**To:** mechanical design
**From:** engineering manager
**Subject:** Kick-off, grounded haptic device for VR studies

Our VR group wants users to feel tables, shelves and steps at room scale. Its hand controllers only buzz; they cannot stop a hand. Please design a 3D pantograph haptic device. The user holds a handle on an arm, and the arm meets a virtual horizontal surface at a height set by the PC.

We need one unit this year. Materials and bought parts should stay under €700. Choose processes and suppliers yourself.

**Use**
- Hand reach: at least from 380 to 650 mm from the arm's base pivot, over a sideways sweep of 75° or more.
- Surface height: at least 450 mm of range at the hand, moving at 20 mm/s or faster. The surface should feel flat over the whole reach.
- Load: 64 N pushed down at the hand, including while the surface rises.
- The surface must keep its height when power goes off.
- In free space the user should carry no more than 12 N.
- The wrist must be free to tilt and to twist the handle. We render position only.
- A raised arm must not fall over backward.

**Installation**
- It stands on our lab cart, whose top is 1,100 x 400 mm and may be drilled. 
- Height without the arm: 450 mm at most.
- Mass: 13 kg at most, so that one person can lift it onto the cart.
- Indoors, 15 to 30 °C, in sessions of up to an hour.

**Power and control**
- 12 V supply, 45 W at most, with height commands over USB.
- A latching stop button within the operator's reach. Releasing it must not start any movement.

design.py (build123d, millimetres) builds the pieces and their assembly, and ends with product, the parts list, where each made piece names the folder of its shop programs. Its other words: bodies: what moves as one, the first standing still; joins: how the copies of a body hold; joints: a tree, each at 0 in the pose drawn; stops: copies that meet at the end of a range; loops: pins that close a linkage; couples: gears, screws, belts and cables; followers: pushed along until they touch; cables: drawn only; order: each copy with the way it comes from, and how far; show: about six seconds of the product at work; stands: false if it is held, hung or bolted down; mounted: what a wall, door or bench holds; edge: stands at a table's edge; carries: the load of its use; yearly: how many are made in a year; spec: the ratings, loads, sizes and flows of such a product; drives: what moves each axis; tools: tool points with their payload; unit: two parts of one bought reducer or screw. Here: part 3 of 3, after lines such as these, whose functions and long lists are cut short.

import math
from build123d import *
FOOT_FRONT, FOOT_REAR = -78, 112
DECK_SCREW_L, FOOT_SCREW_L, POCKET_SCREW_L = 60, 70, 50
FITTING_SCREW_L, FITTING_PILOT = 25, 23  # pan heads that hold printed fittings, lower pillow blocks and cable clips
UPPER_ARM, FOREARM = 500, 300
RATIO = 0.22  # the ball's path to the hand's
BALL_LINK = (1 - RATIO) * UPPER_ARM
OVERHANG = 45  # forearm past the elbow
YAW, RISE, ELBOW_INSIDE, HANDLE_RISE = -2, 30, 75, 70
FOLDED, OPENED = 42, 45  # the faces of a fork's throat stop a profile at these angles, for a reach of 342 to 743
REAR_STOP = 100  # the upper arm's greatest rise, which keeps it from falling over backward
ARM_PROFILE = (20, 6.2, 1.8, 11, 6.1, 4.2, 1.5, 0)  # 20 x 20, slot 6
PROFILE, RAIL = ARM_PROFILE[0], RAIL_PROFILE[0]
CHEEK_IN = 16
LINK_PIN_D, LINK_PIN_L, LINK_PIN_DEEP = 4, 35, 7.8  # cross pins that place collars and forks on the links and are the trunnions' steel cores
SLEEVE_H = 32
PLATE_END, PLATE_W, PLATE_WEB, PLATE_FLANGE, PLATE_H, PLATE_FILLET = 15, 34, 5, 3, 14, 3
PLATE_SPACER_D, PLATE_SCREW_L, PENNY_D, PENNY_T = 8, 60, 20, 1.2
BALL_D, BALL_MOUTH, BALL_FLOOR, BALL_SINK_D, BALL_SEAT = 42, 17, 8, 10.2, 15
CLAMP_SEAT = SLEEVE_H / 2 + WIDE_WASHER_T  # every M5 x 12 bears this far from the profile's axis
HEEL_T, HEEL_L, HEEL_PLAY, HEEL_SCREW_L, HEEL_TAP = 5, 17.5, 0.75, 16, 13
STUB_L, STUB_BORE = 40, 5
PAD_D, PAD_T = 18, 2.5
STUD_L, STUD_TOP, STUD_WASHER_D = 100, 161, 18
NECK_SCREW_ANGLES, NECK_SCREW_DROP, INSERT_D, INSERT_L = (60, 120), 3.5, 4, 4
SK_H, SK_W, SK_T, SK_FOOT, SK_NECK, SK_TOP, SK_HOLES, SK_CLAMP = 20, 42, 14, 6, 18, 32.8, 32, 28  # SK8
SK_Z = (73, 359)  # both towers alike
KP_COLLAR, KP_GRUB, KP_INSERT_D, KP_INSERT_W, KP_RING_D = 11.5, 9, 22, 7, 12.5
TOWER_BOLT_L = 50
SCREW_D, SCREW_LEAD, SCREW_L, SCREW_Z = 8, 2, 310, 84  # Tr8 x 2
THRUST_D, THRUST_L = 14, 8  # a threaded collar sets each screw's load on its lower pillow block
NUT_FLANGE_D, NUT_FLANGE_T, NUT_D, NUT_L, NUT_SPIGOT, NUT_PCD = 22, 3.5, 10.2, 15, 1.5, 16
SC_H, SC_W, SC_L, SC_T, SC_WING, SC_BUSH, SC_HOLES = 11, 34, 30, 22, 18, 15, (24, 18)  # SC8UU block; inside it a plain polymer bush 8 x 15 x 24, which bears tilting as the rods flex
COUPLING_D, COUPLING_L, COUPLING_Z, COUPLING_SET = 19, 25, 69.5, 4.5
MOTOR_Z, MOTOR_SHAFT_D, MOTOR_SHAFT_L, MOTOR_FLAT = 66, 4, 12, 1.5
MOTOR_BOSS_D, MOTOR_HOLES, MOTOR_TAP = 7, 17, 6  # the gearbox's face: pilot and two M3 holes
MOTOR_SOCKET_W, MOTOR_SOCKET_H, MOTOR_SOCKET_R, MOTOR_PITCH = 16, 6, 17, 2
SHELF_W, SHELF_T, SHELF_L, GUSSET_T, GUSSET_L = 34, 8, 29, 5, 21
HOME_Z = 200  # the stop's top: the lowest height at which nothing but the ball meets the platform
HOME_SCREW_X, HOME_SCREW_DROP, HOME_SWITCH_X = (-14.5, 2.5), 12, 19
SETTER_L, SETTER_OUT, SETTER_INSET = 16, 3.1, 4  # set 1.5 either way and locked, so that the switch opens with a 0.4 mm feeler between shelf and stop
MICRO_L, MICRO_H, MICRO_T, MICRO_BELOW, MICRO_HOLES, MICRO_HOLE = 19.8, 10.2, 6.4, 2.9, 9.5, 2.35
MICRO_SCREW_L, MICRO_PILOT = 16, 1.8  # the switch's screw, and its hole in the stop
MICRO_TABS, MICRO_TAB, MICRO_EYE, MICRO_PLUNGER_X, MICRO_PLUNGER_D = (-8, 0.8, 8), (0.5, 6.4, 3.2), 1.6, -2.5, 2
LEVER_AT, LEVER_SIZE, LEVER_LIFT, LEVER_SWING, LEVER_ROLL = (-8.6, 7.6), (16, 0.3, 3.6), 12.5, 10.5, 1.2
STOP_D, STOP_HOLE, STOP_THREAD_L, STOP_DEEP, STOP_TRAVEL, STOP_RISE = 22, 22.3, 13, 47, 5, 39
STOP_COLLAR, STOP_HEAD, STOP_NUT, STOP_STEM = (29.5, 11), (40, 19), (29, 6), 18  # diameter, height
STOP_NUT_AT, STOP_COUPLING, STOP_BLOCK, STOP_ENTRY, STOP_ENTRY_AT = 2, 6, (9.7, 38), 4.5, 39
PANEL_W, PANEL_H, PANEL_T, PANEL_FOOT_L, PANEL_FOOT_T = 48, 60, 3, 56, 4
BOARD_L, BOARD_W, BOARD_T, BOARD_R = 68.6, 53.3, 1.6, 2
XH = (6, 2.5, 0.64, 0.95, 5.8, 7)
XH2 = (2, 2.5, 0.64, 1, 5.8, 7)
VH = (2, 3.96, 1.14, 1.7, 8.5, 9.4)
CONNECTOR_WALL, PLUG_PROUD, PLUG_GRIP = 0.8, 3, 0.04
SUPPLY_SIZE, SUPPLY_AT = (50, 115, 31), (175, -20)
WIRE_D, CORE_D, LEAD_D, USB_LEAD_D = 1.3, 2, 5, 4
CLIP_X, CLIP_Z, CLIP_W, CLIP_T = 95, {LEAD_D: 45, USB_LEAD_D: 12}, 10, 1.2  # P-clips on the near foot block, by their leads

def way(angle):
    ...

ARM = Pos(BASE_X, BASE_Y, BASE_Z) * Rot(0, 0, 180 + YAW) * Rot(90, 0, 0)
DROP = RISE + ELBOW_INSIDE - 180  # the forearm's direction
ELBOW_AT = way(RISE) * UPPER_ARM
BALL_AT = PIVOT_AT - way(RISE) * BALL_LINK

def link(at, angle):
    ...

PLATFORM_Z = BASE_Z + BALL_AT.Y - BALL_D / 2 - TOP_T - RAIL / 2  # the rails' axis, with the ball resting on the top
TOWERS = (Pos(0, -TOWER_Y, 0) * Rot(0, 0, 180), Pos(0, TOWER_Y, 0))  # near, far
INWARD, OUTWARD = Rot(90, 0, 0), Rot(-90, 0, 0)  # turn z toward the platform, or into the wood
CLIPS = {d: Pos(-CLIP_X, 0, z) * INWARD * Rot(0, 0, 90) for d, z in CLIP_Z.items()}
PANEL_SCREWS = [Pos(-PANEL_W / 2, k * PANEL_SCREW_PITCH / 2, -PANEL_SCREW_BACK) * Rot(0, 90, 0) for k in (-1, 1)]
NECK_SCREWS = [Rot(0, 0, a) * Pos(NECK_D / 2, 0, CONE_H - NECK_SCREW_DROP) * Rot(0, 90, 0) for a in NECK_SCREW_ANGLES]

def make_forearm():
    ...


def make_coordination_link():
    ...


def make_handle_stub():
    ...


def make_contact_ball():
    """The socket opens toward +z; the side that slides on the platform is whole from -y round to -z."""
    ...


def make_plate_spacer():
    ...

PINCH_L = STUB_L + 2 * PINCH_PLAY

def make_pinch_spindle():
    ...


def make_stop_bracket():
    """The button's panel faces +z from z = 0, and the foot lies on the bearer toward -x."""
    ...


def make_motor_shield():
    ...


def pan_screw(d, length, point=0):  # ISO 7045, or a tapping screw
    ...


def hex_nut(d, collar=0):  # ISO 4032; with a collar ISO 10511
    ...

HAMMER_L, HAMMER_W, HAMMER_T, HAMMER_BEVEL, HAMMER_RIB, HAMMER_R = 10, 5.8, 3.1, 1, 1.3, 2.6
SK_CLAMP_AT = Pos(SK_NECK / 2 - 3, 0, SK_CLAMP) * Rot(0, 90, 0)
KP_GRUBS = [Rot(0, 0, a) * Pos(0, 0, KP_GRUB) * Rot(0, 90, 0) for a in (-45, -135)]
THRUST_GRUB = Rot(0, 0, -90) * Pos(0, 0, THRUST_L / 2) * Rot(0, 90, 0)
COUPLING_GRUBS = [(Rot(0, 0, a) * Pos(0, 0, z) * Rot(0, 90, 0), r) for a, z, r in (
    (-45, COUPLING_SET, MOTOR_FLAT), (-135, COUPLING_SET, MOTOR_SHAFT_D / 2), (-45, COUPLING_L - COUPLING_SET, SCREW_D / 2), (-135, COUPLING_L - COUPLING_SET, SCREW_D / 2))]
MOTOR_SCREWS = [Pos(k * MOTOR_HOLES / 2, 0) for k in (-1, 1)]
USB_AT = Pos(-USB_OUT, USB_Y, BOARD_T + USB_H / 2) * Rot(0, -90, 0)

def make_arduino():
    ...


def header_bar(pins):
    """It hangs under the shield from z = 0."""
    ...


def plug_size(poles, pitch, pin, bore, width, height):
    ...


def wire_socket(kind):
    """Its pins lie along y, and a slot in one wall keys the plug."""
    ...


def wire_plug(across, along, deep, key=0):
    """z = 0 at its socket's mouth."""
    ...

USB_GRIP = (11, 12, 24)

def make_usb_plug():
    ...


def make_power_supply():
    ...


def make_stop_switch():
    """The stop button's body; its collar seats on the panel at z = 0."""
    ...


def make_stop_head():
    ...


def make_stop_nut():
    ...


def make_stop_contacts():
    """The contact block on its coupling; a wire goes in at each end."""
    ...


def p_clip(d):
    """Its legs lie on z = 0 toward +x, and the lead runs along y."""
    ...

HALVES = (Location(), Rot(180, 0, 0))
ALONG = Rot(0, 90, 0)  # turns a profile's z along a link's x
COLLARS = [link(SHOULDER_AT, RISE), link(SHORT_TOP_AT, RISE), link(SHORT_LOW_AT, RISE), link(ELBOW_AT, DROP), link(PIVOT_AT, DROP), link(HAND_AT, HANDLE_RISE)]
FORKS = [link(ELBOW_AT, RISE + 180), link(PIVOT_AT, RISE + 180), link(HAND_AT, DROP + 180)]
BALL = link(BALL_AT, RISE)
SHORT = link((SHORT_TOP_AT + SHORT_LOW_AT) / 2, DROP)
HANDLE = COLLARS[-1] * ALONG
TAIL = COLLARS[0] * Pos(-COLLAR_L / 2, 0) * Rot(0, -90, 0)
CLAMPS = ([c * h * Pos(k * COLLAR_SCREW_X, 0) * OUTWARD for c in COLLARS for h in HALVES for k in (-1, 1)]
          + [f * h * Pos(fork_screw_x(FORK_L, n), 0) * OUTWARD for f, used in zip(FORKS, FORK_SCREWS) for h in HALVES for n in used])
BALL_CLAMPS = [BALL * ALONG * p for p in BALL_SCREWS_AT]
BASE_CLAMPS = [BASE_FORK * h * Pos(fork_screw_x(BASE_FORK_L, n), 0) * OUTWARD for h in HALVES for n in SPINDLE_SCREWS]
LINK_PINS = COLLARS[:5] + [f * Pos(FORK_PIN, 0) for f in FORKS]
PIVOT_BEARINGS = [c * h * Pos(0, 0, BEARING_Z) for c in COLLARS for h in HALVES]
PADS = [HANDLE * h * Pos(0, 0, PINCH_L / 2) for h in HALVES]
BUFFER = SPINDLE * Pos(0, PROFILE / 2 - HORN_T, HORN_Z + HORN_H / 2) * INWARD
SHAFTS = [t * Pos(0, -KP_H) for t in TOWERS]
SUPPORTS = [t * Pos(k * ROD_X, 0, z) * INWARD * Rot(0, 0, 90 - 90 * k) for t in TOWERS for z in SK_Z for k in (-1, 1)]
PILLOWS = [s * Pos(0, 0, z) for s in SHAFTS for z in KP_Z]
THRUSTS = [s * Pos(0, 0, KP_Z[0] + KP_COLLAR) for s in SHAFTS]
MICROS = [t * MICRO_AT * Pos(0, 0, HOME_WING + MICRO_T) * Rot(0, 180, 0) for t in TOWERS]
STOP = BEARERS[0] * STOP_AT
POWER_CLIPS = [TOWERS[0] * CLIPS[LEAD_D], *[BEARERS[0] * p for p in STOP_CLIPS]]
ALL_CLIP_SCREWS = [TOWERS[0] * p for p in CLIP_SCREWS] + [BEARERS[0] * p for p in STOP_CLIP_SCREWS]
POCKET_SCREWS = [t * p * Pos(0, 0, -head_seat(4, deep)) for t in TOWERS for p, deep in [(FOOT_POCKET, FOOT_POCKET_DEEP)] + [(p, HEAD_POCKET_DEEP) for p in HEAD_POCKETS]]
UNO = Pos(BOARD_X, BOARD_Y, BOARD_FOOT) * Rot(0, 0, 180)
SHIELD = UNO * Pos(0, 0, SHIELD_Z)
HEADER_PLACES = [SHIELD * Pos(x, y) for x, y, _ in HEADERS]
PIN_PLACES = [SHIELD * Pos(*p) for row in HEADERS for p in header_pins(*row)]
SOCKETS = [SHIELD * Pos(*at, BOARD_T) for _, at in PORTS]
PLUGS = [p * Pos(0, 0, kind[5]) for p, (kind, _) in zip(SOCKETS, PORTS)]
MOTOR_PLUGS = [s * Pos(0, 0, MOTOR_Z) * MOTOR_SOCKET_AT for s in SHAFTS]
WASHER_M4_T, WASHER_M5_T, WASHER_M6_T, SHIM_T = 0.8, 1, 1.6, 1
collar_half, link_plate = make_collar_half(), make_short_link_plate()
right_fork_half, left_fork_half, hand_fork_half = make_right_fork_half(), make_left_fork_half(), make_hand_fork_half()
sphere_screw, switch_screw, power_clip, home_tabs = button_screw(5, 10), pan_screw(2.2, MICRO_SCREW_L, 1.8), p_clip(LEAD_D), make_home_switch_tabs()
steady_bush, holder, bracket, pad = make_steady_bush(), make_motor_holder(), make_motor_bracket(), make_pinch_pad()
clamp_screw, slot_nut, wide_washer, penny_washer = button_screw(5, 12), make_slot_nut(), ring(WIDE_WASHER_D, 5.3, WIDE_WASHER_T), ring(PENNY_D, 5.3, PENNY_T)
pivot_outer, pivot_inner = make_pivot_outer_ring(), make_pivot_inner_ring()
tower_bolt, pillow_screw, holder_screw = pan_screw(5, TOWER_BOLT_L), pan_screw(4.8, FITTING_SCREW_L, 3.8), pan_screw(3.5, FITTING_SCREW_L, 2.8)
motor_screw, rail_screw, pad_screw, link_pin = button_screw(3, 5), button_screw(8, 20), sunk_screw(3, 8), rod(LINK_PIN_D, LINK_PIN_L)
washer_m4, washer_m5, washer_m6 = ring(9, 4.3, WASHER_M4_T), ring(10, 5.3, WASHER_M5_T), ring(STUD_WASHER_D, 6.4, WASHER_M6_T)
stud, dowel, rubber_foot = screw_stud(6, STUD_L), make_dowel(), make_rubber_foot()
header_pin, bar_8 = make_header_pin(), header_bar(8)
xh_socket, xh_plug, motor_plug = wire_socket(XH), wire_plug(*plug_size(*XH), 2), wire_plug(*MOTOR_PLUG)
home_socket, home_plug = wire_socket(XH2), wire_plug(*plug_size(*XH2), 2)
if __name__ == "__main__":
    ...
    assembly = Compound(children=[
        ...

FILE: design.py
        link(ELBOW_AT, DROP) * Pos(-OVERHANG, 0) * ALONG * make_forearm(),  # Forearm-1
        BALL * Pos(-BALL_FLOOR, 0) * ALONG * make_coordination_link(),  # Coordination link-1
        BALL * ALONG * make_contact_ball(),  # Contact ball-1
        HANDLE * Pos(0, 0, -STUB_L / 2) * make_handle_stub(),  # Handle stub-1
        *[p * Pos(0, 0, -LINK_PIN_L / 2) * link_pin for p in LINK_PINS],  # Link pin
        *[COLLARS[0] * h * collar_half for h in HALVES],  # Root collar half
        *[c * h * collar_half for c in COLLARS[1:] for h in HALVES],  # Collar half
        *[f * right_fork_half for f in FORKS[:2]],  # Right fork half
        *[f * HALVES[1] * left_fork_half for f in FORKS[:2]],  # Left fork half
        *[FORKS[2] * h * hand_fork_half for h in HALVES],  # Hand fork half
        *[p * Pos(0, 0, CLAMP_SEAT) * clamp_screw for p in CLAMPS + BASE_CLAMPS],  # Clamp screw
        *[p * Pos(0, 0, BALL_SEAT) * sphere_screw for p in BALL_CLAMPS],  # Short clamp screw
        *[p * Pos(0, 0, SLEEVE_H / 2) * wide_washer for p in CLAMPS + BASE_CLAMPS],  # Wide washer
        *[p * Pos(0, 0, PROFILE / 2 - ARM_PROFILE[2]) * slot_nut for p in CLAMPS + BALL_CLAMPS],  # Slot nut
        *[p * pivot_outer for p in PIVOT_BEARINGS],  # Pivot bearing outer ring
        *[p * pivot_inner for p in PIVOT_BEARINGS],  # Pivot bearing inner ring
        *[SHORT * h * Pos(0, 0, CHEEK_IN) * link_plate for h in HALVES],  # Short link plate

        SHORT * Pos(0, 0, -CHEEK_IN) * make_plate_spacer(),  # Plate spacer-1
        *[SHORT * h * Pos(0, 0, CHEEK_IN + PLATE_WEB) * penny_washer for h in HALVES],  # Penny washer
        SHORT * HALVES[1] * Pos(0, 0, CHEEK_IN + PLATE_WEB + PENNY_T) * pan_screw(5, PLATE_SCREW_L),  # Plate screw-1
        SHORT * Pos(0, 0, CHEEK_IN + PLATE_WEB + PENNY_T) * hex_nut(5, 1.5),  # Plate locknut-1
        HANDLE * Pos(0, 0, -PINCH_L / 2) * make_pinch_spindle(),  # Pinch spindle-1
        *[p * pad for p in PADS],  # Pinch pad
        *[p * Pos(0, 0, PAD_T) * pad_screw for p in PADS],  # Pad screw
        UNO * make_arduino(),  # Arduino Uno-1
        *[UNO * Pos(x, y) * rubber_foot for x in (8, BOARD_L - 10) for y in (10, BOARD_W - 10)],  # Board foot
        SHIELD * make_motor_shield(),  # Motor shield-1
        *[p * header_pin for p in PIN_PLACES],  # Header pin
        *[p * bar_8 for p in HEADER_PLACES[:2]],  # Header 8 bar
        HEADER_PLACES[2] * header_bar(6),  # Header 6 bar-1
        HEADER_PLACES[3] * header_bar(10),  # Header 10 bar-1
        *[p * xh_socket for p in SOCKETS[:2]],  # Motor socket
        *[p * xh_plug for p in PLUGS[:2]],  # Shield plug
        *[p * motor_plug for p in MOTOR_PLUGS],  # Motor plug
        SOCKETS[2] * wire_socket(VH),  # Power socket-1
        PLUGS[2] * wire_plug(*plug_size(*VH), 2),  # Power plug-1
        *[p * home_socket for p in SOCKETS[3:]],  # Home socket
        *[p * home_plug for p in PLUGS[3:]],  # Home plug
        UNO * USB_AT * make_usb_plug(),  # USB plug-1
        STOP * make_stop_bracket(),  # Stop bracket-1
        *[STOP * p * Pos(0, 0, PANEL_FOOT_T) * holder_screw for p in PANEL_SCREWS],  # Stop bracket screw
        STOP * make_stop_switch(),  # Stop switch-1
        STOP * make_stop_head(),  # Stop switch head-1
        STOP * Pos(0, 0, STOP_NUT_AT - PANEL_T) * make_stop_nut(),  # Stop switch nut-1
        STOP * make_stop_contacts(),  # Stop switch contacts-1
        Pos(*SUPPLY_AT) * make_power_supply(),  # Power supply-1
        *[p * power_clip for p in POWER_CLIPS],  # Power lead clip
        TOWERS[0] * CLIPS[USB_LEAD_D] * p_clip(USB_LEAD_D),  # USB lead clip-1
        *[p * Pos(0, 0, 2 * CLIP_T) * washer_m4 for p in ALL_CLIP_SCREWS],  # Clip washer
        *[p * Pos(0, 0, 2 * CLIP_T + WASHER_M4_T) * holder_screw for p in ALL_CLIP_SCREWS],  # Clip screw
    ])


def copies(name, first, last=None):
    first, last = (1, first) if last is None else (first, last)
    return [f"{name}-{n}" for n in range(first, last + 1)]


def batch(name, index, size):
    """The index-th run of size copies, counted from 0."""
    return copies(name, index * size + 1, (index + 1) * size)


def point(place):
    return [round(v, 3) for v in place.position]


def axis(place):
    return [round(v, 5) for v in Plane(place).z_dir]


def back(direction):
    return [-v for v in direction]


def thread(male, d, pitch, place, start, end):
    return {"male": male, "d": d, "pitch": pitch, "from": point(place * Pos(0, 0, start)), "to": point(place * Pos(0, 0, end))}


def made(name, material, finish, **more):
    return {name: {"folder": name.lower().replace(" ", "_"), "material": material, "finish": finish, **more}}


def bought(name, what, material=None, finish=None, grams=None, **more):
    return {name: {"bought": what, **({"material": material, "finish": finish, "grams": grams} if material else {}), **more}}


HERE = Location()
BLUE, SILVER, ALLOY = "#1c62cf plastic", "aluminium", "aluminium 6063-T6"
MOTOR = "gear motor 25 mm, 12 V, 47:1, high power, 220 rpm free, 0.35 N m at 1.4 A, 5 A stalled, with Hall encoder"
LEAD_SCREW = f"lead screw Tr8x2, {SCREW_L} long, with flanged brass nut"
PILLOW = "pillow block bearing KP08, shaft 8"
PIVOT_BEARING = "flanged ball bearing F688ZZ, 8 x 16 x 5"
MICROSWITCH = "subminiature microswitch with lever, 20 x 10, 5 A, solder"
STOP_BUTTON = "emergency stop button 22 mm, 40 mm head, twist release, 1 NC"
HEADER_SET = "shield header set, 6, 8, 8 and 10 pins, 2.54 mm pitch, double bar"
# Set screws and the screws of motors, rails, links, heel and pads go in with thread lock; the lead screws are greased
pieces = {}
for entry in (
    *[made(n, "spruce", "spruce") for n in ("Bearer", "Near foot block", "Far foot block", "Post", "Head block", "Middle deck board", "Rear deck board", "Near deck board", "Far deck board")],
    *[made(n, "PLA", BLUE) for n in ("Motor holder", "Carriage", "Far carriage", "Pedestal plate", "Pedestal cone", "Base fork half", "Left base fork half", "Contact ball", "Collar half",
                                     "Right fork half", "Left fork half", "Hand fork half", "Short link plate", "Rail shim")],
    made("Home stop", "PLA", "#e6d8b4 plastic"),
    made("Stop bracket", "PLA", "yellow plastic"),
    {"Root collar half": {"folder": "collar_half", "material": "PLA", "finish": "#8f9bad plastic"}},
    *[made(n, ALLOY, SILVER) for n in ("Platform rail", "Forearm", "Coordination link", "Handle stub")],
    made("Upper arm", ALLOY, "black anodised"),
    made("Platform top", "aluminium 6061-T6", "dark grey anodised"),
    made("Motor bracket", "steel DC01", "zinc steel"),
    *[made(n, "steel C45", "blackened steel") for n in ("Yaw spindle", "Stop heel")],
    made("Rear buffer", "rubber NBR", "black rubber"),  # 90 Shore A
    made("Yaw spacer", "free-cutting steel 11SMnPb30", "blackened steel"),
    made("Plate spacer", "aluminium 6061-T6", SILVER),
    made("Pinch pad", "aluminium 6061-T6", SILVER),
    made("Pinch spindle", "brass C360", "brass"),
    made("Motor shield", "FR4", "#0b5d7a plastic"),
    bought("Dowel", "wood dowel 8 x 30, beech, fluted", "beech", "beech", 1),
    bought("Deck screw", f"WOOD 4x{DECK_SCREW_L}"),
    bought("Foot screw", f"WOOD 5x{FOOT_SCREW_L}"),
    bought("Pocket screw", f"WOOD 4x{POCKET_SCREW_L}"),
    # Duct tape is cloth under a plastic film
    bought("Tape patch", "duct tape, grey", "fabric", "#8a8d93 plastic", 0.4),
    bought("Platform tape", "duct tape 48 wide, grey", "fabric", "#a3a3a3 plastic", 1.4),
    bought("Rod support", "shaft support SK8", "aluminium", SILVER, 20, threads=[thread(False, 4, 0.7, SK_CLAMP_AT, 2.25 - SK_NECK / 2, 3 - SK_NECK)]),
    bought("Support clamp screw", "ISO4762 M4x12", finish="blackened steel"),
    bought("Guide rod", "linear shaft 8 h6 x 305, hardened and ground", "hardened shaft steel", "chrome", 120),
    bought("Pillow block", PILLOW, "zinc alloy", "zinc steel", 32),
    bought("Pillow block inner ring", PILLOW, "bearing steel 100Cr6", "bright steel", 7, threads=[thread(False, 3, 0.5, p, SCREW_D / 2, KP_RING_D / 2) for p in KP_GRUBS]),
    bought("Pillow block set screw", "ISO4026 M3x3"),
    bought("Thrust collar", f"threaded lock collar Tr8x2, {THRUST_D} x {THRUST_L}, steel", "mild steel", "bright steel", 6,
           threads=[thread(False, SCREW_D, SCREW_LEAD, HERE, 0, THRUST_L), thread(False, 3, 0.5, THRUST_GRUB, SCREW_D / 2, THRUST_D / 2)]),
    bought("Thrust collar set screw", "ISO4026 M3x3"),
    bought("Home stop screw", f"TAPPING 3.5x{FITTING_SCREW_L}"),
    bought("Home switch", MICROSWITCH, "PBT", "black plastic", 1.3),
    bought("Home switch tabs", MICROSWITCH, "brass", "silver-plated", 0.28),
    bought("Home switch lever", MICROSWITCH, "stainless steel 301", "stainless steel", 0.15),
    bought("Home switch screw", f"TAPPING 2.2x{MICRO_SCREW_L}"),
    bought("Home insert", f"INSERT M3x{INSERT_L}"),
    bought("Home setting screw", f"ISO4026 M3x{SETTER_L}"),
    bought("Home jam nut", "ISO4032 M3"),
    bought("Tower bolt", f"ISO7045 M5x{TOWER_BOLT_L}"),
    bought("Tower washer", "ISO7089 M5"),
    bought("Tower nut", "ISO4032 M5"),
    bought("Pillow block screw", f"TAPPING 4.8x{FITTING_SCREW_L}"),
    bought("Holder screw", f"TAPPING 3.5x{FITTING_SCREW_L}"),
    bought("Gear motor", MOTOR, "steel", "zinc steel", 98, threads=[thread(False, 3, 0.5, p, 0, -MOTOR_TAP) for p in MOTOR_SCREWS]),
    bought("Motor screw", "ISO7380 M3x5"),
    bought("Gear motor shaft", MOTOR, "steel C45", "steel", 2),
    bought("Coupling", "beam coupling 19 x 25, bores 4 and 8", "aluminium", SILVER, 14, threads=[thread(False, 4, 0.7, p, max(r, MOTOR_SHAFT_D / 2), COUPLING_D / 2) for p, r in COUPLING_GRUBS]),
    bought("Coupling set screw", "ISO4026 M4x6"),
    bought("Lead screw", LEAD_SCREW, "stainless steel 304", "rolled steel", 97, threads=[thread(True, SCREW_D, SCREW_LEAD, HERE, 0, SCREW_L)]),
    bought("Lead screw nut", LEAD_SCREW, "brass", "brass", 13, threads=[thread(False, SCREW_D, SCREW_LEAD, HERE, -NUT_SPIGOT, NUT_L - NUT_SPIGOT)]),
    bought("Flange screw", "ISO4762 M3x16"),
    bought("Flange screw nut", "ISO10511 M3"),
    bought("Linear bush", "housed linear plain bush 8, block 34 x 30 x 22, with dry-running polymer bush 8 x 15 x 24", "aluminium", SILVER, 40),
    bought("Steady bush", "flanged plain bush 8 x 10 x 7.5, flange 15, plastic", "filled pa6 with solid lubricant", "dark grey plastic", 0.45),
    bought("Bush screw", "ISO4762 M3x25"),
    bought("Bush nut", "ISO4032 M3"),
    bought("Rail screw, thread lock", "ISO7380 M8x20"),
    bought("Cone screw", "ISO4762 M4x16"),
    bought("Cone nut", "ISO10511 M4"),
    bought("Neck insert", f"INSERT M3x{INSERT_L}"),
    bought("Neck set screw", "ISO4026 M3x5"),
    bought("Pedestal stud", f"ROD M6x{STUD_L}"),
    bought("Pedestal washer", "large or penny washer ISO7093 M6, 18 x 1.6, zinc steel", "mild steel", "zinc steel", 2.8),
    bought("Pedestal nut", "ISO4032 M6"),
    bought("Yaw bearing outer ring", "BEARING 6901"),
    bought("Yaw bearing inner ring", "BEARING 6901"),
    bought("Yaw shim", "shim ring 10 x 16 x 1, steel, DIN 988", "steel", "steel", 1),
    bought("Yaw locknut", "ISO7040 M10"),
    bought("Link pin", f"hardened dowel pin {LINK_PIN_D} m6 x {LINK_PIN_L}, steel, ISO 8734", "hardened steel, 60 HRC", "ground steel", 3.4),  # driven into reamed holes and shut in; its light grip is drawn size for size
    bought("Heel screw", f"ISO7380 M5x{HEEL_SCREW_L}", finish="blackened steel"),
    bought("Clamp screw", "ISO7380 M5x12", finish="blackened steel"),
    bought("Short clamp screw", "ISO7380 M5x10", finish="blackened steel"),
    bought("Wide washer", "large or penny washer ISO7093 M5, 15 x 1, zinc steel", "mild steel", "zinc steel", 1.2),
    bought("Slot nut", "hammer nut for profile 20, slot 6, M5, steel", "mild steel", "zinc steel", 1, threads=[thread(False, 5, 0.8, HERE, HAMMER_RIB, -HAMMER_T)]),
    bought("Pivot bearing outer ring", PIVOT_BEARING, "bearing steel 100Cr6", "bright steel", 3),
    bought("Pivot bearing inner ring", PIVOT_BEARING, "bearing steel 100Cr6", "bright steel", 1.3),
    bought("Penny washer", "large or penny washer M5, 20 x 1.2, zinc steel", "mild steel", "zinc steel", 2.7),
    bought("Plate screw", f"ISO7045 M5x{PLATE_SCREW_L}"),
    bought("Plate locknut", "ISO7040 M5"),
    bought("Pad screw", "ISO10642 M3x8", finish="blackened steel"),
    bought("Arduino Uno", "Arduino Uno R3 controller board, 5 V", "FR4", "#0b6a80 plastic", 25),
    bought("Board foot", "FOOT 10x3"),
    bought("Header pin", HEADER_SET, "brass, gold flash", "gold", 0.05),
    *[bought(f"Header {n} bar", HEADER_SET, "PBT", "black plastic", n / 25) for n in (6, 8, 10)],
    bought("Motor socket", "JST XH socket, 6 poles, 3 A", "PA6 and brass", "white plastic", 0.6),
    bought("Shield plug", "JST XH plug, 6 poles, 3 A", "PA6 and brass", "white plastic", 0.6),
    bought("Motor plug", "JST PH plug, 6 poles, 2 A", "PA6 and brass", "white plastic", 0.4),
    bought("Home socket", "JST XH socket, 2 poles, 3 A", "PA6 and brass", "white plastic", 0.3),
    bought("Home plug", "JST XH plug, 2 poles, 3 A", "PA6 and brass", "white plastic", 0.3),
    bought("Power socket", "JST VH socket, 2 poles, 10 A", "PA6 and brass", "white plastic", 0.8),
    bought("Power plug", "JST VH plug, 2 poles, 10 A", "PA6 and brass", "white plastic", 0.8),
    bought("USB plug", "USB B plug, moulded on its lead", "PVC and steel", "black plastic", 8),
    bought("Stop switch", STOP_BUTTON, "PA6", "black plastic", 14, threads=[thread(True, STOP_D, 1.5, HERE, -STOP_THREAD_L, -0.5)]),
    bought("Stop switch head", STOP_BUTTON, "PA6", "red plastic", 14),
    bought("Stop switch nut", STOP_BUTTON, "PA6", "grey plastic", 4, threads=[thread(False, STOP_D, 1.5, HERE, -STOP_NUT_AT - STOP_NUT[1], -STOP_NUT_AT)]),
    bought("Stop switch contacts", STOP_BUTTON, "PA6", "grey plastic", 17),
    bought("Stop bracket screw", f"TAPPING 3.5x{FITTING_SCREW_L}"),
    bought("Power supply", "desktop power supply 12 V, 5 A, 60 W, double insulated", "PC", "black plastic", 200),
    *[bought(f"{n} lead clip", f"nylon P-clip {d} mm, {CLIP_W} wide, M4, black", "PA6", "black plastic", 0.6) for n, d in (("Power", LEAD_D), ("USB", USB_LEAD_D))],
    bought("Clip washer", "ISO7089 M4"),
    bought("Clip screw", f"TAPPING 3.5x{FITTING_SCREW_L}"),
):
    pieces.update(entry)


def collar(n):
    """Collar n with its screws and the inner rings on its trunnions."""
    return [*collar_halves(n), *batch("Clamp screw", n, 4), *batch("Wide washer", n, 4), *batch("Slot nut", n, 4), *batch("Pivot bearing inner ring", n, 2)]


def collar_halves(n):
    return batch("Collar half", n - 1, 2) if n else copies("Root collar half", 2)


def fork_halves(n):
    return [f"Right fork half-{n + 1}", f"Left fork half-{n + 1}"] if n < 2 else copies("Hand fork half", 2)


def fork(n):
    return [*fork_halves(n), *batch("Clamp screw", 6 + n, 4), *batch("Wide washer", 6 + n, 4), *batch("Slot nut", 6 + n, 4), *batch("Pivot bearing outer ring", 3 + n, 2)]


def drive_train(n):
    return [f"Lead screw-{n + 1}", f"Gear motor shaft-{n + 1}", f"Coupling-{n + 1}", *batch("Coupling set screw", n, 4), *batch("Pillow block inner ring", n, 2), *batch("Pillow block set screw", n, 4),
            f"Thrust collar-{n + 1}", f"Thrust collar set screw-{n + 1}"]


CARRIAGE_COPIES = ["Carriage-1", "Far carriage-1"]
BASE_HALVES = ["Base fork half-1", "Left base fork half-1"]
BALL_SCREWS = copies("Short clamp screw", len(BALL_CLAMPS))
BALL_NUTS = copies("Slot nut", len(CLAMPS + BALL_CLAMPS))[-len(BALL_CLAMPS):]
UPPER_PINS, FOREARM_PINS, COORDINATION_PINS = ([f"Link pin-{n}" for n in pins] for pins in ((1, 2, 6), (4, 5, 8), (3, 7)))
bodies = {
    "frame": ["Middle deck board-1"],
    "platform": [*CARRIAGE_COPIES, *copies("Linear bush", 4), *copies("Steady bush", 2), *copies("Bush screw", 16), *copies("Bush nut", 16), *copies("Platform rail", 2), *copies("Rail screw, thread lock", 4), "Platform top-1",
                 *copies("Rail shim", 4), "Platform tape-1", *copies("Lead screw nut", 2), *copies("Flange screw", 8), *copies("Flange screw nut", 8),
                 *copies("Home insert", 2), *copies("Home setting screw", 2), *copies("Home jam nut", 2)],
    "near screw": drive_train(0),
    "far screw": drive_train(1),
    "base fork": ["Yaw spindle-1", "Rear buffer-1", "Yaw spacer-1", "Yaw shim-1", "Yaw locknut-1", *copies("Yaw bearing inner ring", 2), *BASE_HALVES,
                  *batch("Clamp screw", 9, 4), *batch("Wide washer", 9, 4), *copies("Pivot bearing outer ring", 2)],
    "upper arm": ["Upper arm-1", "Stop heel-1", "Heel screw-1", *UPPER_PINS, *collar(0), *collar(1), *fork(0)],
    "forearm": ["Forearm-1", *FOREARM_PINS, *collar(3), *collar(4), *fork(2)],
    "coordination link": ["Coordination link-1", *COORDINATION_PINS, "Contact ball-1", *BALL_SCREWS, *BALL_NUTS, *collar(2), *fork(1)],
    "short link": [*copies("Short link plate", 2), "Plate spacer-1", *copies("Penny washer", 2), "Plate screw-1", "Plate locknut-1", *copies("Pivot bearing outer ring", 3, 6)],
    "handle": ["Handle stub-1", *collar(5)],
    "pinch": ["Pinch spindle-1", *copies("Pinch pad", 2), *copies("Pad screw", 2)],
    "near home lever": ["Home switch lever-1"],
    "far home lever": ["Home switch lever-2"],
    "stop head": ["Stop switch head-1"],
}

SEATS = [*BASE_HALVES, *copies("Short link plate", 2) * 2, *[half for n in range(3) for half in fork_halves(n)]]
HEADER_COPIES, HEADER_BARS = copies("Header pin", len(PIN_PLACES)), [*copies("Header 8 bar", 2), "Header 6 bar-1", "Header 10 bar-1"]
SHIELD_SOCKETS = [*copies("Motor socket", 2), "Power socket-1", *copies("Home socket", 2)]
joins = [
    # Flanges and shoulders shut all bearing rings in; only the outer rings are pressed
    *[[f"Pivot bearing outer ring-{n + 1}", seat, "press"] for n, seat in enumerate(SEATS)],
    *[[ring_, "Pedestal cone-1", "press"] for ring_ in copies("Yaw bearing outer ring", 2)],
    *[[nut, "Pedestal cone-1", "press"] for nut in copies("Neck insert", 2)],  # melted in and held by their knurl
    *[[f"Home insert-{n}", seat, "press"] for n, seat in enumerate(CARRIAGE_COPIES, 1)],  # likewise
    *[[f"Steady bush-{n}", seat, "press"] for n, seat in enumerate(CARRIAGE_COPIES, 1)],
    *[["Platform top-1", under, "glue"] for under in copies("Platform rail", 2)],  # toughened epoxy along both rails, on primed faces, holds the top down when the ball is on a wing
    ["Rear buffer-1", "Yaw spindle-1", "glue"],
    *[[f"Rod support-{n + 1}", f"Guide rod-{n // 4 * 2 + n % 2 + 1}", "clamp"] for n in range(8)],
    *[[f"Dowel-{n + 1}", wood, "glue"] for n, board in enumerate(("Near deck board-1", "Far deck board-1")) for wood in (board, f"Post-{n + 1}")],
    *[[f"Tape patch-{n + 1}", f"Post-{n // 2 + 1}", "glue"] for n in range(4)],
    *[["Platform tape-1", under, "glue"] for under in ("Platform top-1", *copies("Platform rail", 2))],
    *[[foot, "Arduino Uno-1", "glue"] for foot in copies("Board foot", 4)],
    *[[part, "Motor shield-1", "solder"] for part in (*HEADER_COPIES, *SHIELD_SOCKETS)],
    # Pins and plugs are pushed in by hand and held by their contacts and catches
    *[[part, "Arduino Uno-1", "press"] for part in (*HEADER_COPIES, "USB plug-1")],
    *[[f"Shield plug-{n}", f"Motor socket-{n}", "press"] for n in (1, 2)],
    *[[f"Motor plug-{n}", f"Gear motor-{n}", "press"] for n in (1, 2)],
    *[[f"Home plug-{n}", f"Home socket-{n}", "press"] for n in (1, 2)],
    ["Power plug-1", "Power socket-1", "press"],
]

UP, DOWN, PIVOT_AXIS = [0, 0, 1], [0, 0, -1], axis(ARM)
LIFT_RANGE = [HOME_Z + SHELF_T - RAIL / 2 - PLATFORM_Z, SK_Z[1] - SK_T / 2 - SC_L / 2 - PLATFORM_Z]
ELBOW_RANGE = [FOLDED - ELBOW_INSIDE, 180 - OPENED - ELBOW_INSIDE]
YAW_RANGE = [-56, 40.5]  # between the two head blocks; raised above them, the arm turns all round


def resting(elbow, lift=0):
    """The shoulder's value at which the ball lies on the platform, with the elbow and the lift at these values."""
    ball = (Vector(UPPER_ARM, 0) + way(DROP - RISE + elbow) * FOREARM) * RATIO
    return round(math.degrees(math.asin((BALL_AT.Y + lift + 0.1) / ball.length) - math.atan2(ball.Y, ball.X)) - RISE, 2)


LOWEST = {"elbow": ELBOW_RANGE[1] - 1, "lift": LIFT_RANGE[0]}  # the shoulder's lower end moves with elbow and lift; this is the arm stretched over a low platform
SHOULDER_RANGE = [resting(**LOWEST), REAR_STOP - RISE]


def hinge(name, on, moves, place, direction=PIVOT_AXIS, **more):
    return {"name": name, "type": "hinge", "on": on, "moves": moves, "at": point(place), "axis": direction, **more}


# The arm has no brake or spring. The hand carries it; let go, it rests on the ball, whose friction on the platform keeps the elbow
joints = [
    hinge("yaw", "frame", "base fork", ARM, UP, range=YAW_RANGE, holds_by="hand"),
    hinge("shoulder", "base fork", "upper arm", ARM, range=SHOULDER_RANGE, holds_by="hand", after=LOWEST),
    hinge("elbow", "upper arm", "forearm", COLLARS[3], range=ELBOW_RANGE, holds_by="hand", after={"shoulder": 20}),
    hinge("forearm pivot", "forearm", "coordination link", COLLARS[4]),  # this and the next turn only as far as the elbow, through the loop
    hinge("short link pivot", "upper arm", "short link", COLLARS[1]),
    hinge("handle tilt", "forearm", "handle", COLLARS[5], holds_by="hand"),
    hinge("handle spin", "handle", "pinch", HANDLE, axis(HANDLE)),
    {"name": "lift", "type": "slide", "on": "frame", "moves": "platform", "at": [0, 0, PLATFORM_Z], "axis": UP, "range": LIFT_RANGE, "after": {"shoulder": SHOULDER_RANGE[1] - 1}},  # in use it also lifts the resting arm
    hinge("near screw", "frame", "near screw", PILLOWS[0], UP),
    hinge("far screw", "frame", "far screw", PILLOWS[2], UP),
    *[hinge(name, "frame", name, p * Pos(*LEVER_AT, MICRO_T / 2), back(axis(p)), range=[0, LEVER_SWING]) for name, p in zip(("near home lever", "far home lever"), MICROS)],
    {"name": "stop button", "type": "slide", "on": "frame", "moves": "stop head", "at": point(STOP * Pos(0, 0, STOP_RISE)), "axis": back(axis(STOP)), "range": [0, STOP_TRAVEL]},
]
stops = [{"joint": joint, "at": at, "between": between} for joint, ends, pairs in (
    ("yaw", YAW_RANGE, (["Coordination link-1", "Head block-2"], ["Coordination link-1", "Head block-1"])),
    ("shoulder", SHOULDER_RANGE, (["Contact ball-1", "Platform top-1"], ["Stop heel-1", "Rear buffer-1"])),
    ("elbow", ELBOW_RANGE, (["Forearm-1", "Right fork half-1"], ["Forearm-1", "Right fork half-2"])),
    ("lift", LIFT_RANGE, (["Carriage-1", "Home stop-1"], ["Linear bush-1", "Rod support-3"])),
) for at, between in zip(ends, pairs)]


def put(names, direction=UP, travel=30, **more):
    return {"put": names if isinstance(names, list) else [names], "from": direction, "travel": travel, **more}


def each(name, places, first=1, travel=30):
    """One step for each run of copies that come along the same z."""
    steps = []
    for n, place in enumerate(places, first):
        if steps and steps[-1]["from"] == axis(place):
            steps[-1]["put"].append(f"{name}-{n}")
        else:
            steps.append(put(f"{name}-{n}", axis(place), travel))
    return steps


def tower_steps(n):
    inward, bolts, motor = axis(TOWERS[n] * INWARD), 10, ("near motor", "far motor")[n]
    return [
        put(("Near foot block-1", "Far foot block-1")[n]), put(f"Post-{n + 1}"), put(batch("Foot screw", n, 2), DOWN, 140), put(f"Head block-{n + 1}"),
        *each("Pocket screw", POCKET_SCREWS[3 * n:3 * n + 3], 3 * n + 1, 140),
        {"group": motor, "steps": [
            put([f"Gear motor-{n + 1}", f"Gear motor shaft-{n + 1}"]), put(f"Motor bracket-{n + 1}", UP, 45), put(batch("Motor screw", n, 2)), put(f"Coupling-{n + 1}"), put(f"Motor holder-{n + 1}", DOWN, 55)]},
        put(f"@{motor}", inward, 40), put(batch("Holder screw", n, 4), inward, 60),
        put([*batch("Pillow block", n, 2), *batch("Pillow block inner ring", n, 2)], inward), put(batch("Pillow block screw", n, 2), inward, 50),
        put(f"Home stop-{n + 1}", inward), put(batch("Home stop screw", n, 2), inward, 50),
        put([f"Home switch{part}-{n + 1}" for part in ("", " lever", " tabs")], inward), put(f"Home switch screw-{n + 1}", inward),
        put(batch("Rod support", n, 4), inward), put(batch("Tower bolt", n, bolts), inward, 90), put(batch("Tower washer", n, bolts), back(inward)), put(batch("Tower nut", n, bolts), back(inward)),
        put(batch("Tape patch", n, 2), [-0.7071, 0.7071 * (2 * n - 1), 0]), put(f"Dowel-{n + 1}", back(inward)),
    ]


def carriage_steps(n):
    inward, carriage = axis(TOWERS[n] * INWARD), ("near carriage", "far carriage")[n]
    setter = [put(f"Home {part}-{n + 1}") for part in ("insert", "setting screw", "jam nut")]
    return [{"group": carriage, "steps": [put(CARRIAGE_COPIES[n]), put(f"Steady bush-{n + 1}", DOWN), *setter, put(batch("Bush nut", n, 8), inward), put(batch("Rail shim", n, 2), inward)]}, put(f"@{carriage}", back(inward)),
            put(batch("Rail screw, thread lock", n, 2), back(inward), 60), put(batch("Linear bush", n, 2), back(inward)), put(batch("Bush screw", n, 8), back(inward), 50)]


def clamp_steps(n):
    places = (CLAMPS + BASE_CLAMPS)[4 * n:4 * n + 4]
    return each("Wide washer", places, 4 * n + 1, 5) + each("Clamp screw", places, 4 * n + 1, 14)


def sides(names):
    """Two pieces, from the two sides of the arm."""
    return [put(names[0], PIVOT_AXIS), put(names[1], back(PIVOT_AXIS))]


def collar_steps(n):
    return sides(collar_halves(n)) + clamp_steps(n)


def fitted(piece, side, *bearings):
    """A cheek or plate as a group of its own name, with its bearings pressed in from its inner face by their outer rings. side: 0 right, 1 left."""
    rings = [f"Pivot bearing {r} ring-{n}" for n in bearings for r in ("outer", "inner")]
    return {"group": f"fitted {piece}", "steps": [put(piece), put(rings, PIVOT_AXIS if side else back(PIVOT_AXIS))]}


def fork_steps(halves, n, link, clamps):
    """Round collar n: the right half slips onto its trunnion, the link is laid into it, and the left half closes it."""
    right, left = (f"@fitted {half}" for half in halves)
    return [*[fitted(half, side, 2 * n + side + 1) for side, half in enumerate(halves)],
            put(right, PIVOT_AXIS), put(link, back(PIVOT_AXIS), 50), put(left, back(PIVOT_AXIS)), *clamp_steps(clamps)]


def slot_nuts(runs, place, travel):
    return [put(batch("Slot nut", n, 4), axis(place * ALONG), travel) for n in runs]


FRONT, REAR, NEAR, FAR = [-1, 0, 0], [1, 0, 0], [0, -1, 0], [0, 1, 0]
order = [
    put(copies("Bearer", 2)), put("Middle deck board-1"), put("Rear deck board-1"),
    {"group": "near tower", "steps": [*tower_steps(0), put(["Power lead clip-1", "USB lead clip-1"], FAR), put(copies("Clip washer", 2), FAR), put(copies("Clip screw", 2), FAR, 50)]}, put("@near tower", FRONT, 120),
    {"group": "far tower", "steps": tower_steps(1)}, put("@far tower", FRONT, 120),
    put("Near deck board-1", NEAR, 100), put("Far deck board-1", FAR, 300), put(copies("Deck screw", 16), UP, 80),
    {"group": "pedestal", "steps": [
        put("Pedestal cone-1"), *each("Neck insert", NECK_SCREWS), put(["Yaw bearing outer ring-2", "Yaw bearing inner ring-2"], DOWN), put("Yaw spacer-1", UP, 40), put(["Yaw bearing outer ring-1", "Yaw bearing inner ring-1"]),
        *each("Neck set screw", NECK_SCREWS), put("Yaw spindle-1", UP, 60), put("Yaw shim-1", DOWN), put("Yaw locknut-1", DOWN), put("Rear buffer-1", axis(BUFFER)),
        put("Pedestal plate-1", DOWN), put(copies("Cone nut", 8), DOWN), put(copies("Cone screw", 8), UP, 50)]},
    put("@pedestal"), put(copies("Pedestal stud", 4), UP, 110), put(batch("Pedestal washer", 0, 4)), put(batch("Pedestal nut", 0, 4)),
    put(batch("Pedestal washer", 1, 4), DOWN, 35), put(batch("Pedestal nut", 1, 4), DOWN, 35),
    {"group": "platform", "steps": [
        put(copies("Platform rail", 2)), *carriage_steps(0), *carriage_steps(1),
        put(copies("Lead screw nut", 2)), put(copies("Flange screw", 8)), put(copies("Flange screw nut", 8), DOWN), put("Platform top-1"), put("Platform tape-1")]},
    {"put": ["@platform"], "path": [[0, 0, 50], [-150, 0, 0]]},  # it comes in high, so that the legs pass over the home switches
    put(copies("Guide rod", 4), UP, 340), *each("Support clamp screw", [p * SK_CLAMP_AT for p in SUPPORTS], travel=20),
    *each("Thrust collar", [t * INWARD for t in TOWERS], travel=60), put(copies("Lead screw", 2), UP, 320),  # wound down through their nuts and collars
    *each("Thrust collar set screw", [p * THRUST_GRUB for p in THRUSTS], travel=10),
    *each("Pillow block set screw", [p * g for p in PILLOWS for g in KP_GRUBS], travel=10),
    *each("Coupling set screw", [s * p for s in SHAFTS for p, _ in COUPLING_GRUBS], travel=12),
    {"group": "linkage", "steps": [
        put("Forearm-1"), put(FOREARM_PINS, PIVOT_AXIS), *slot_nuts((3, 4, 8), COLLARS[3], FOREARM + OVERHANG), *collar_steps(3), *collar_steps(4),
        {"group": "handle", "steps": [
            put("Handle stub-1"), *slot_nuts((5,), COLLARS[5], STUB_L), *collar_steps(5), put("Pinch spindle-1", axis(HANDLE), 50), *each("Pinch pad", PADS), *each("Pad screw", PADS)]},
        {"group": "upper arm", "steps": [put("Upper arm-1"), put("Stop heel-1", axis(TAIL)), put("Heel screw-1", axis(TAIL)), put(UPPER_PINS, PIVOT_AXIS),
                                         *slot_nuts((0, 1, 6), COLLARS[0], UPPER_ARM), *collar_steps(0), *collar_steps(1)]},
        {"group": "coordination link", "steps": [
            put("Coordination link-1"), put(COORDINATION_PINS, PIVOT_AXIS), put(BALL_NUTS, back(axis(BALL * ALONG))), *slot_nuts((2, 7), BALL, BALL_LINK), put("Contact ball-1", back(axis(BALL * ALONG))),
            *[put(name, axis(place)) for name, place in zip(BALL_SCREWS, BALL_CLAMPS)], *collar_steps(2)]},
        *[step for n, group in ((2, "@handle"), (0, "@upper arm"), (1, "@coordination link")) for step in fork_steps(fork_halves(n), 3 + n, group, 6 + n)],
        fitted("Short link plate-1", 0, 3, 5), fitted("Short link plate-2", 1, 4, 6),
        put("@fitted Short link plate-1", PIVOT_AXIS), put("Plate spacer-1", back(PIVOT_AXIS), 40), put("@fitted Short link plate-2", back(PIVOT_AXIS)), *sides(copies("Penny washer", 2)),
        put("Plate screw-1", back(PIVOT_AXIS), 70), put("Plate locknut-1", PIVOT_AXIS)]},
    *fork_steps(BASE_HALVES, 0, "@linkage", 9),
    {"group": "controller", "steps": [
        put("Arduino Uno-1"), put(copies("Board foot", 4), DOWN),
        {"group": "shield", "steps": [put("Motor shield-1"), put(HEADER_COPIES + HEADER_BARS, DOWN), put(SHIELD_SOCKETS)]}, put("@shield")]},
    put("@controller", FRONT, 120), put([*copies("Shield plug", 2), "Power plug-1", *copies("Home plug", 2)], UP, 15), put("USB plug-1", axis(UNO * USB_AT)), *each("Motor plug", MOTOR_PLUGS),
    put("Power supply-1", REAR, 80), put("Stop bracket-1", NEAR), put(copies("Stop bracket screw", 2), NEAR, 60),
    put(["Stop switch-1", "Stop switch head-1"], FRONT), put("Stop switch nut-1", REAR, 60), put("Stop switch contacts-1", REAR, 50),
    put(copies("Power lead clip", 2, 3), NEAR), put(copies("Clip washer", 3, 4), NEAR), put(copies("Clip screw", 3, 4), NEAR, 50),
]


def lead(d, finish, *points):
    return {"d": d, "finish": finish, "through": [["frame", list(at), list(direction)] for at, direction in points]}


def clipped(clip, d, direction):
    """The two points at which a lead enters and leaves its clip."""
    middle = (clip * Pos(0, 0, d / 2 + CLIP_T)).position
    return [(point(Pos(middle + Vector(direction) * k * CLIP_W)), direction) for k in (-1, 1)]

WIRE_LOOPS = ((-16, 58, 0), (20, 46, 14), (2, 86, 8), (30, 66, 30), (12, 54, 44), (-6, 98, 22))  # each wire's loop: its x, its height and how far out it stands


def motor_wire(side, k, colour):
    """Wire k of six: from a motor's plug along the floor, then up in a loose loop and down into the shield."""
    out, across = 2 * side - 1, k - 2.5
    start = MOTOR_PLUGS[side] * Pos(across * MOTOR_PITCH, 0, PLUG_PROUD)
    x, y, z = point(PLUGS[1 - side] * Pos(0, across * XH[1], PLUG_PROUD))
    lane, (sway, high, wide), inward = start.position.X, WIRE_LOOPS[k], (0, -out, 0)
    if side:
        run = [((lane + 6, 150, 2), inward), ((1.5 * lane - 6, 60, 2), inward), ((sway, y + 62 + wide, 0.6 * high), (0, -0.7, 0.7)), (((sway + x) / 2, y + 24 + wide / 3, high), inward)]
    else:
        run = [((lane + sway / 3, -178, 0.3 * high), (0, 0.5, 0.85)), ((sway - 6, y - 24 - wide / 4, 0.6 * high + 24), inward)]
    return lead(WIRE_D, f"{colour} plastic", (point(start), inward), *run, ((x, y, z + 10), DOWN), ((x, y, z), DOWN))


def home_wire(side, k):
    """Wire k of two: from an outer tab of a home switch down past the pillow block, along the floor and into the shield."""
    out, lane = 2 * side - 1, HOME_SWITCH_X + 4 + 2 * k
    tab = MICROS[side] * Pos(MICRO_TABS[2 - 2 * k], -MICRO_BELOW - MICRO_TAB[1], MICRO_T / 2)
    x, y, z = point(PLUGS[4 - side] * Pos(0, (k - 0.5) * XH2[1], PLUG_PROUD))
    fall = [(point(TOWERS[side] * Pos(lane, -away, high)), direction) for away, high, direction in ((7, 150, DOWN), (30, 115, (0, -0.6 * out, -0.8)), (52, 55, DOWN))]
    if side:
        run = [((lane + 6, 150, 2), NEAR), ((lane + 20, -20, 2), NEAR), ((x + 26, y + 20, z), (0, -0.8, 0.6)), ((x + 12, y, z + 15), FRONT)]
    else:
        run = [((-lane + 4, -160, 26), FAR), ((x - 14, y - 4, z + 15), REAR)]
    return lead(WIRE_D, "white plastic", (point(tab), DOWN), *fall, *run, ((x, y, z + 5), DOWN), ((x, y, z), DOWN))


# Rails: 12 V, 5 A from the desktop supply, through the stop switch, the power plug and the shield's 4 A fuse; 5 V, 0.1 A from the Uno, which USB also feeds.
# Far and near gear motors: bridges U1 and U2 of the shield, limited to 1.8 A each, by the red and white wires of their six-wire leads; A0 and A4 read their currents.
# Their Hall encoders: blue 5 V, black ground, yellow and green to the Uno's D2, D3 (near) and A2, A3 (far).
# Far and near home switches: normally closed to ground, by two wires each to D4 and D5, which have their pull-ups on; a broken wire reads as pressed.
# The screws lock themselves, so there is no brake. The Uno creeps each screw down to its own switch, which levels the platform. From there it counts,
# keeps the two within 1 mm, and ends the rise a finger's 25 under the upper rod supports
# Stop: the mushroom button latches and opens the red core of the 12 V lead; the black core passes it. A divider on the shield, ahead of its diode and storage, shows that core to the Uno's A1: 3.8 V live, 0 V stopped.
# When A1 falls, at rest or moving, the Uno sets all four bridge inputs low and drops its commands. Releasing the button starts nothing: it takes A1 high and then a new homing command. The arm has no wires.
# The supply's mains cord is left off, and the USB lead ends short of its computer
WIRE_COLOURS = ("red", "black", "yellow", "green", "blue", "white")
POWER_IN, USB_IN = point(PLUGS[2] * Pos(0, 0, PLUG_PROUD)), point(UNO * USB_AT * Pos(0, 0, USB_GRIP[2]))
TO_STOP, FROM_STOP = clipped(POWER_CLIPS[1], LEAD_D, FRONT), clipped(POWER_CLIPS[2], LEAD_D, REAR)
STOP_LOW, STOP_HIGH = (point(STOP * Pos(0, k * (STOP_BLOCK[1] / 2 - 2), -STOP_ENTRY_AT)) for k in (-1, 1))
cables = [
    *[motor_wire(side, k, colour) for side in (0, 1) for k, colour in enumerate(WIRE_COLOURS)],
    *[home_wire(side, k) for side in (0, 1) for k in (0, 1)],
    lead(LEAD_D, "black rubber", ((SUPPLY_AT[0], SUPPLY_AT[1] - SUPPLY_SIZE[1] / 2, SUPPLY_SIZE[2] / 2), NEAR), ((235, -190, 4), (0.5, -0.85, 0)), ((262, -330, 8), NEAR), ((210, -380, 4), FRONT), *TO_STOP),
    lead(CORE_D, "red plastic", TO_STOP[1], ((16, -378, 10), (-0.8, -0.6, 0)), (STOP_LOW[:2] + [20], UP), (STOP_LOW, UP)),
    lead(CORE_D, "red plastic", (STOP_HIGH, UP), (STOP_HIGH[:2] + [66], UP), ((4, -380, 75), REAR), ((20, -370, 54), (0.2, 0.3, -0.9)), FROM_STOP[0]),
    lead(CORE_D, "black plastic", TO_STOP[1], ((26, -360, 24), UP), FROM_STOP[0]),
    lead(LEAD_D, "black rubber", *FROM_STOP, ((205, -368, 14), REAR), ((246, -325, 8), FAR), ((200, -236, 10), FRONT), *clipped(POWER_CLIPS[0], LEAD_D, FRONT), ((48, -195, 48), (-0.3, 0.95, 0)),
         ((POWER_IN[0] + 2, POWER_IN[1] - 24, POWER_IN[2] + 26), FAR), (POWER_IN, DOWN)),
    lead(USB_LEAD_D, "black rubber", (USB_IN, REAR), ((88, -136, 4), NEAR), ((62, -208, 6), NEAR), *clipped(TOWERS[0] * CLIPS[USB_LEAD_D], USB_LEAD_D, REAR), ((180, -262, 2), (0.95, -0.3, 0)), ((270, -275, 2), REAR)),
]


LIFT_SPEED = 5  # mm/s: 150 rpm of the loaded motors


def glide(elbow, yaw, lift, **more):
    return {"shoulder": resting(elbow, lift), "elbow": elbow, "yaw": yaw, "lift": lift, **more}


MOVES = [
    {"shoulder": 18, "elbow": 40, "handle tilt": -55, "lift": 5},
    glide(40, 0, 8),
    glide(40, -40, 14, **{"handle spin": 180}),
    glide(40, 25, 22, **{"handle tilt": -85}),
    glide(40, 0, 12),
    {"shoulder": 18, "elbow": 20, "lift": 6},
    {"shoulder": 0, "elbow": 0, "handle tilt": 0, "handle spin": 0, "lift": 0},
]
show = [{"move": move, "seconds": abs(move["lift"] - last["lift"]) / LIFT_SPEED} for last, move in zip([{"lift": 0}, *MOVES], MOVES)]

HAND_LOAD, ARM_WEIGHT = 64, 9  # N, at the hand
BALL_LOAD = round((HAND_LOAD + ARM_WEIGHT) / RATIO)
SCREW_THRUST, SCREW_PEAK = 330, 450  # N; 0.35 N m rated and 0.48 N m at the current limit, through a 2 mm lead at 30%

product = {
    "name": "3D pantograph haptic device",
    "yearly": 1,
    "pieces": pieces,
    "bodies": bodies,
    "joins": joins,
    "joints": joints,
    "stops": stops,
    "loops": [{"between": ["short link", "coordination link"], "at": point(COLLARS[2]), "axis": PIVOT_AXIS}],
    "couples": [{"follows": side, "drive": "lift", "ratio": -360 / SCREW_LEAD, "between": [f"Lead screw-{n}", f"Lead screw nut-{n}"], "unit": True} for n, side in ((1, "near screw"), (2, "far screw"))],
    "followers": [{"joint": name, "between": [f"Home switch lever-{n}", f"Home setting screw-{n}"], "toward": -1} for n, name in ((1, "near home lever"), (2, "far home lever"))],
    "drives": [{"joint": "lift", "by": [f"Gear motor-{n}", f"Gear motor shaft-{n}"], "rated": SCREW_THRUST, "peak": SCREW_PEAK, "speed": LIFT_SPEED} for n in (1, 2)],
    "tools": [{"on": "Pinch spindle-1", "at": point(HANDLE), "payload_kg": 6.5}],  # the hand's push, which the ball passes to the platform
    "cables": cables,
    "order": order,
    "show": show,
    "stands": False,
    "mounted": copies("Bearer", 2),  # it stands by itself, but a full push needs it screwed to its cart by the four holes under the bearers; the cart and its screws are left out
    "edge": [-1, 0, -FOOT_FRONT],  # the cart's front
    "carries": [{"on": ["Platform top-1"], "newtons": BALL_LOAD}],
    "spec": {
        "grams": 9890, "volts": 12, "watts": 45,
        "loads": [{"on": "Handle stub-1", "newtons": HAND_LOAD, "way": DOWN, "at": point(HANDLE)}],
        "work": [{"drive": "lift", "by": "motor", "out": "lift", "travel": round(LIFT_RANGE[1] - LIFT_RANGE[0]), "newtons": BALL_LOAD, "rated": 2 * SCREW_THRUST}]},
}
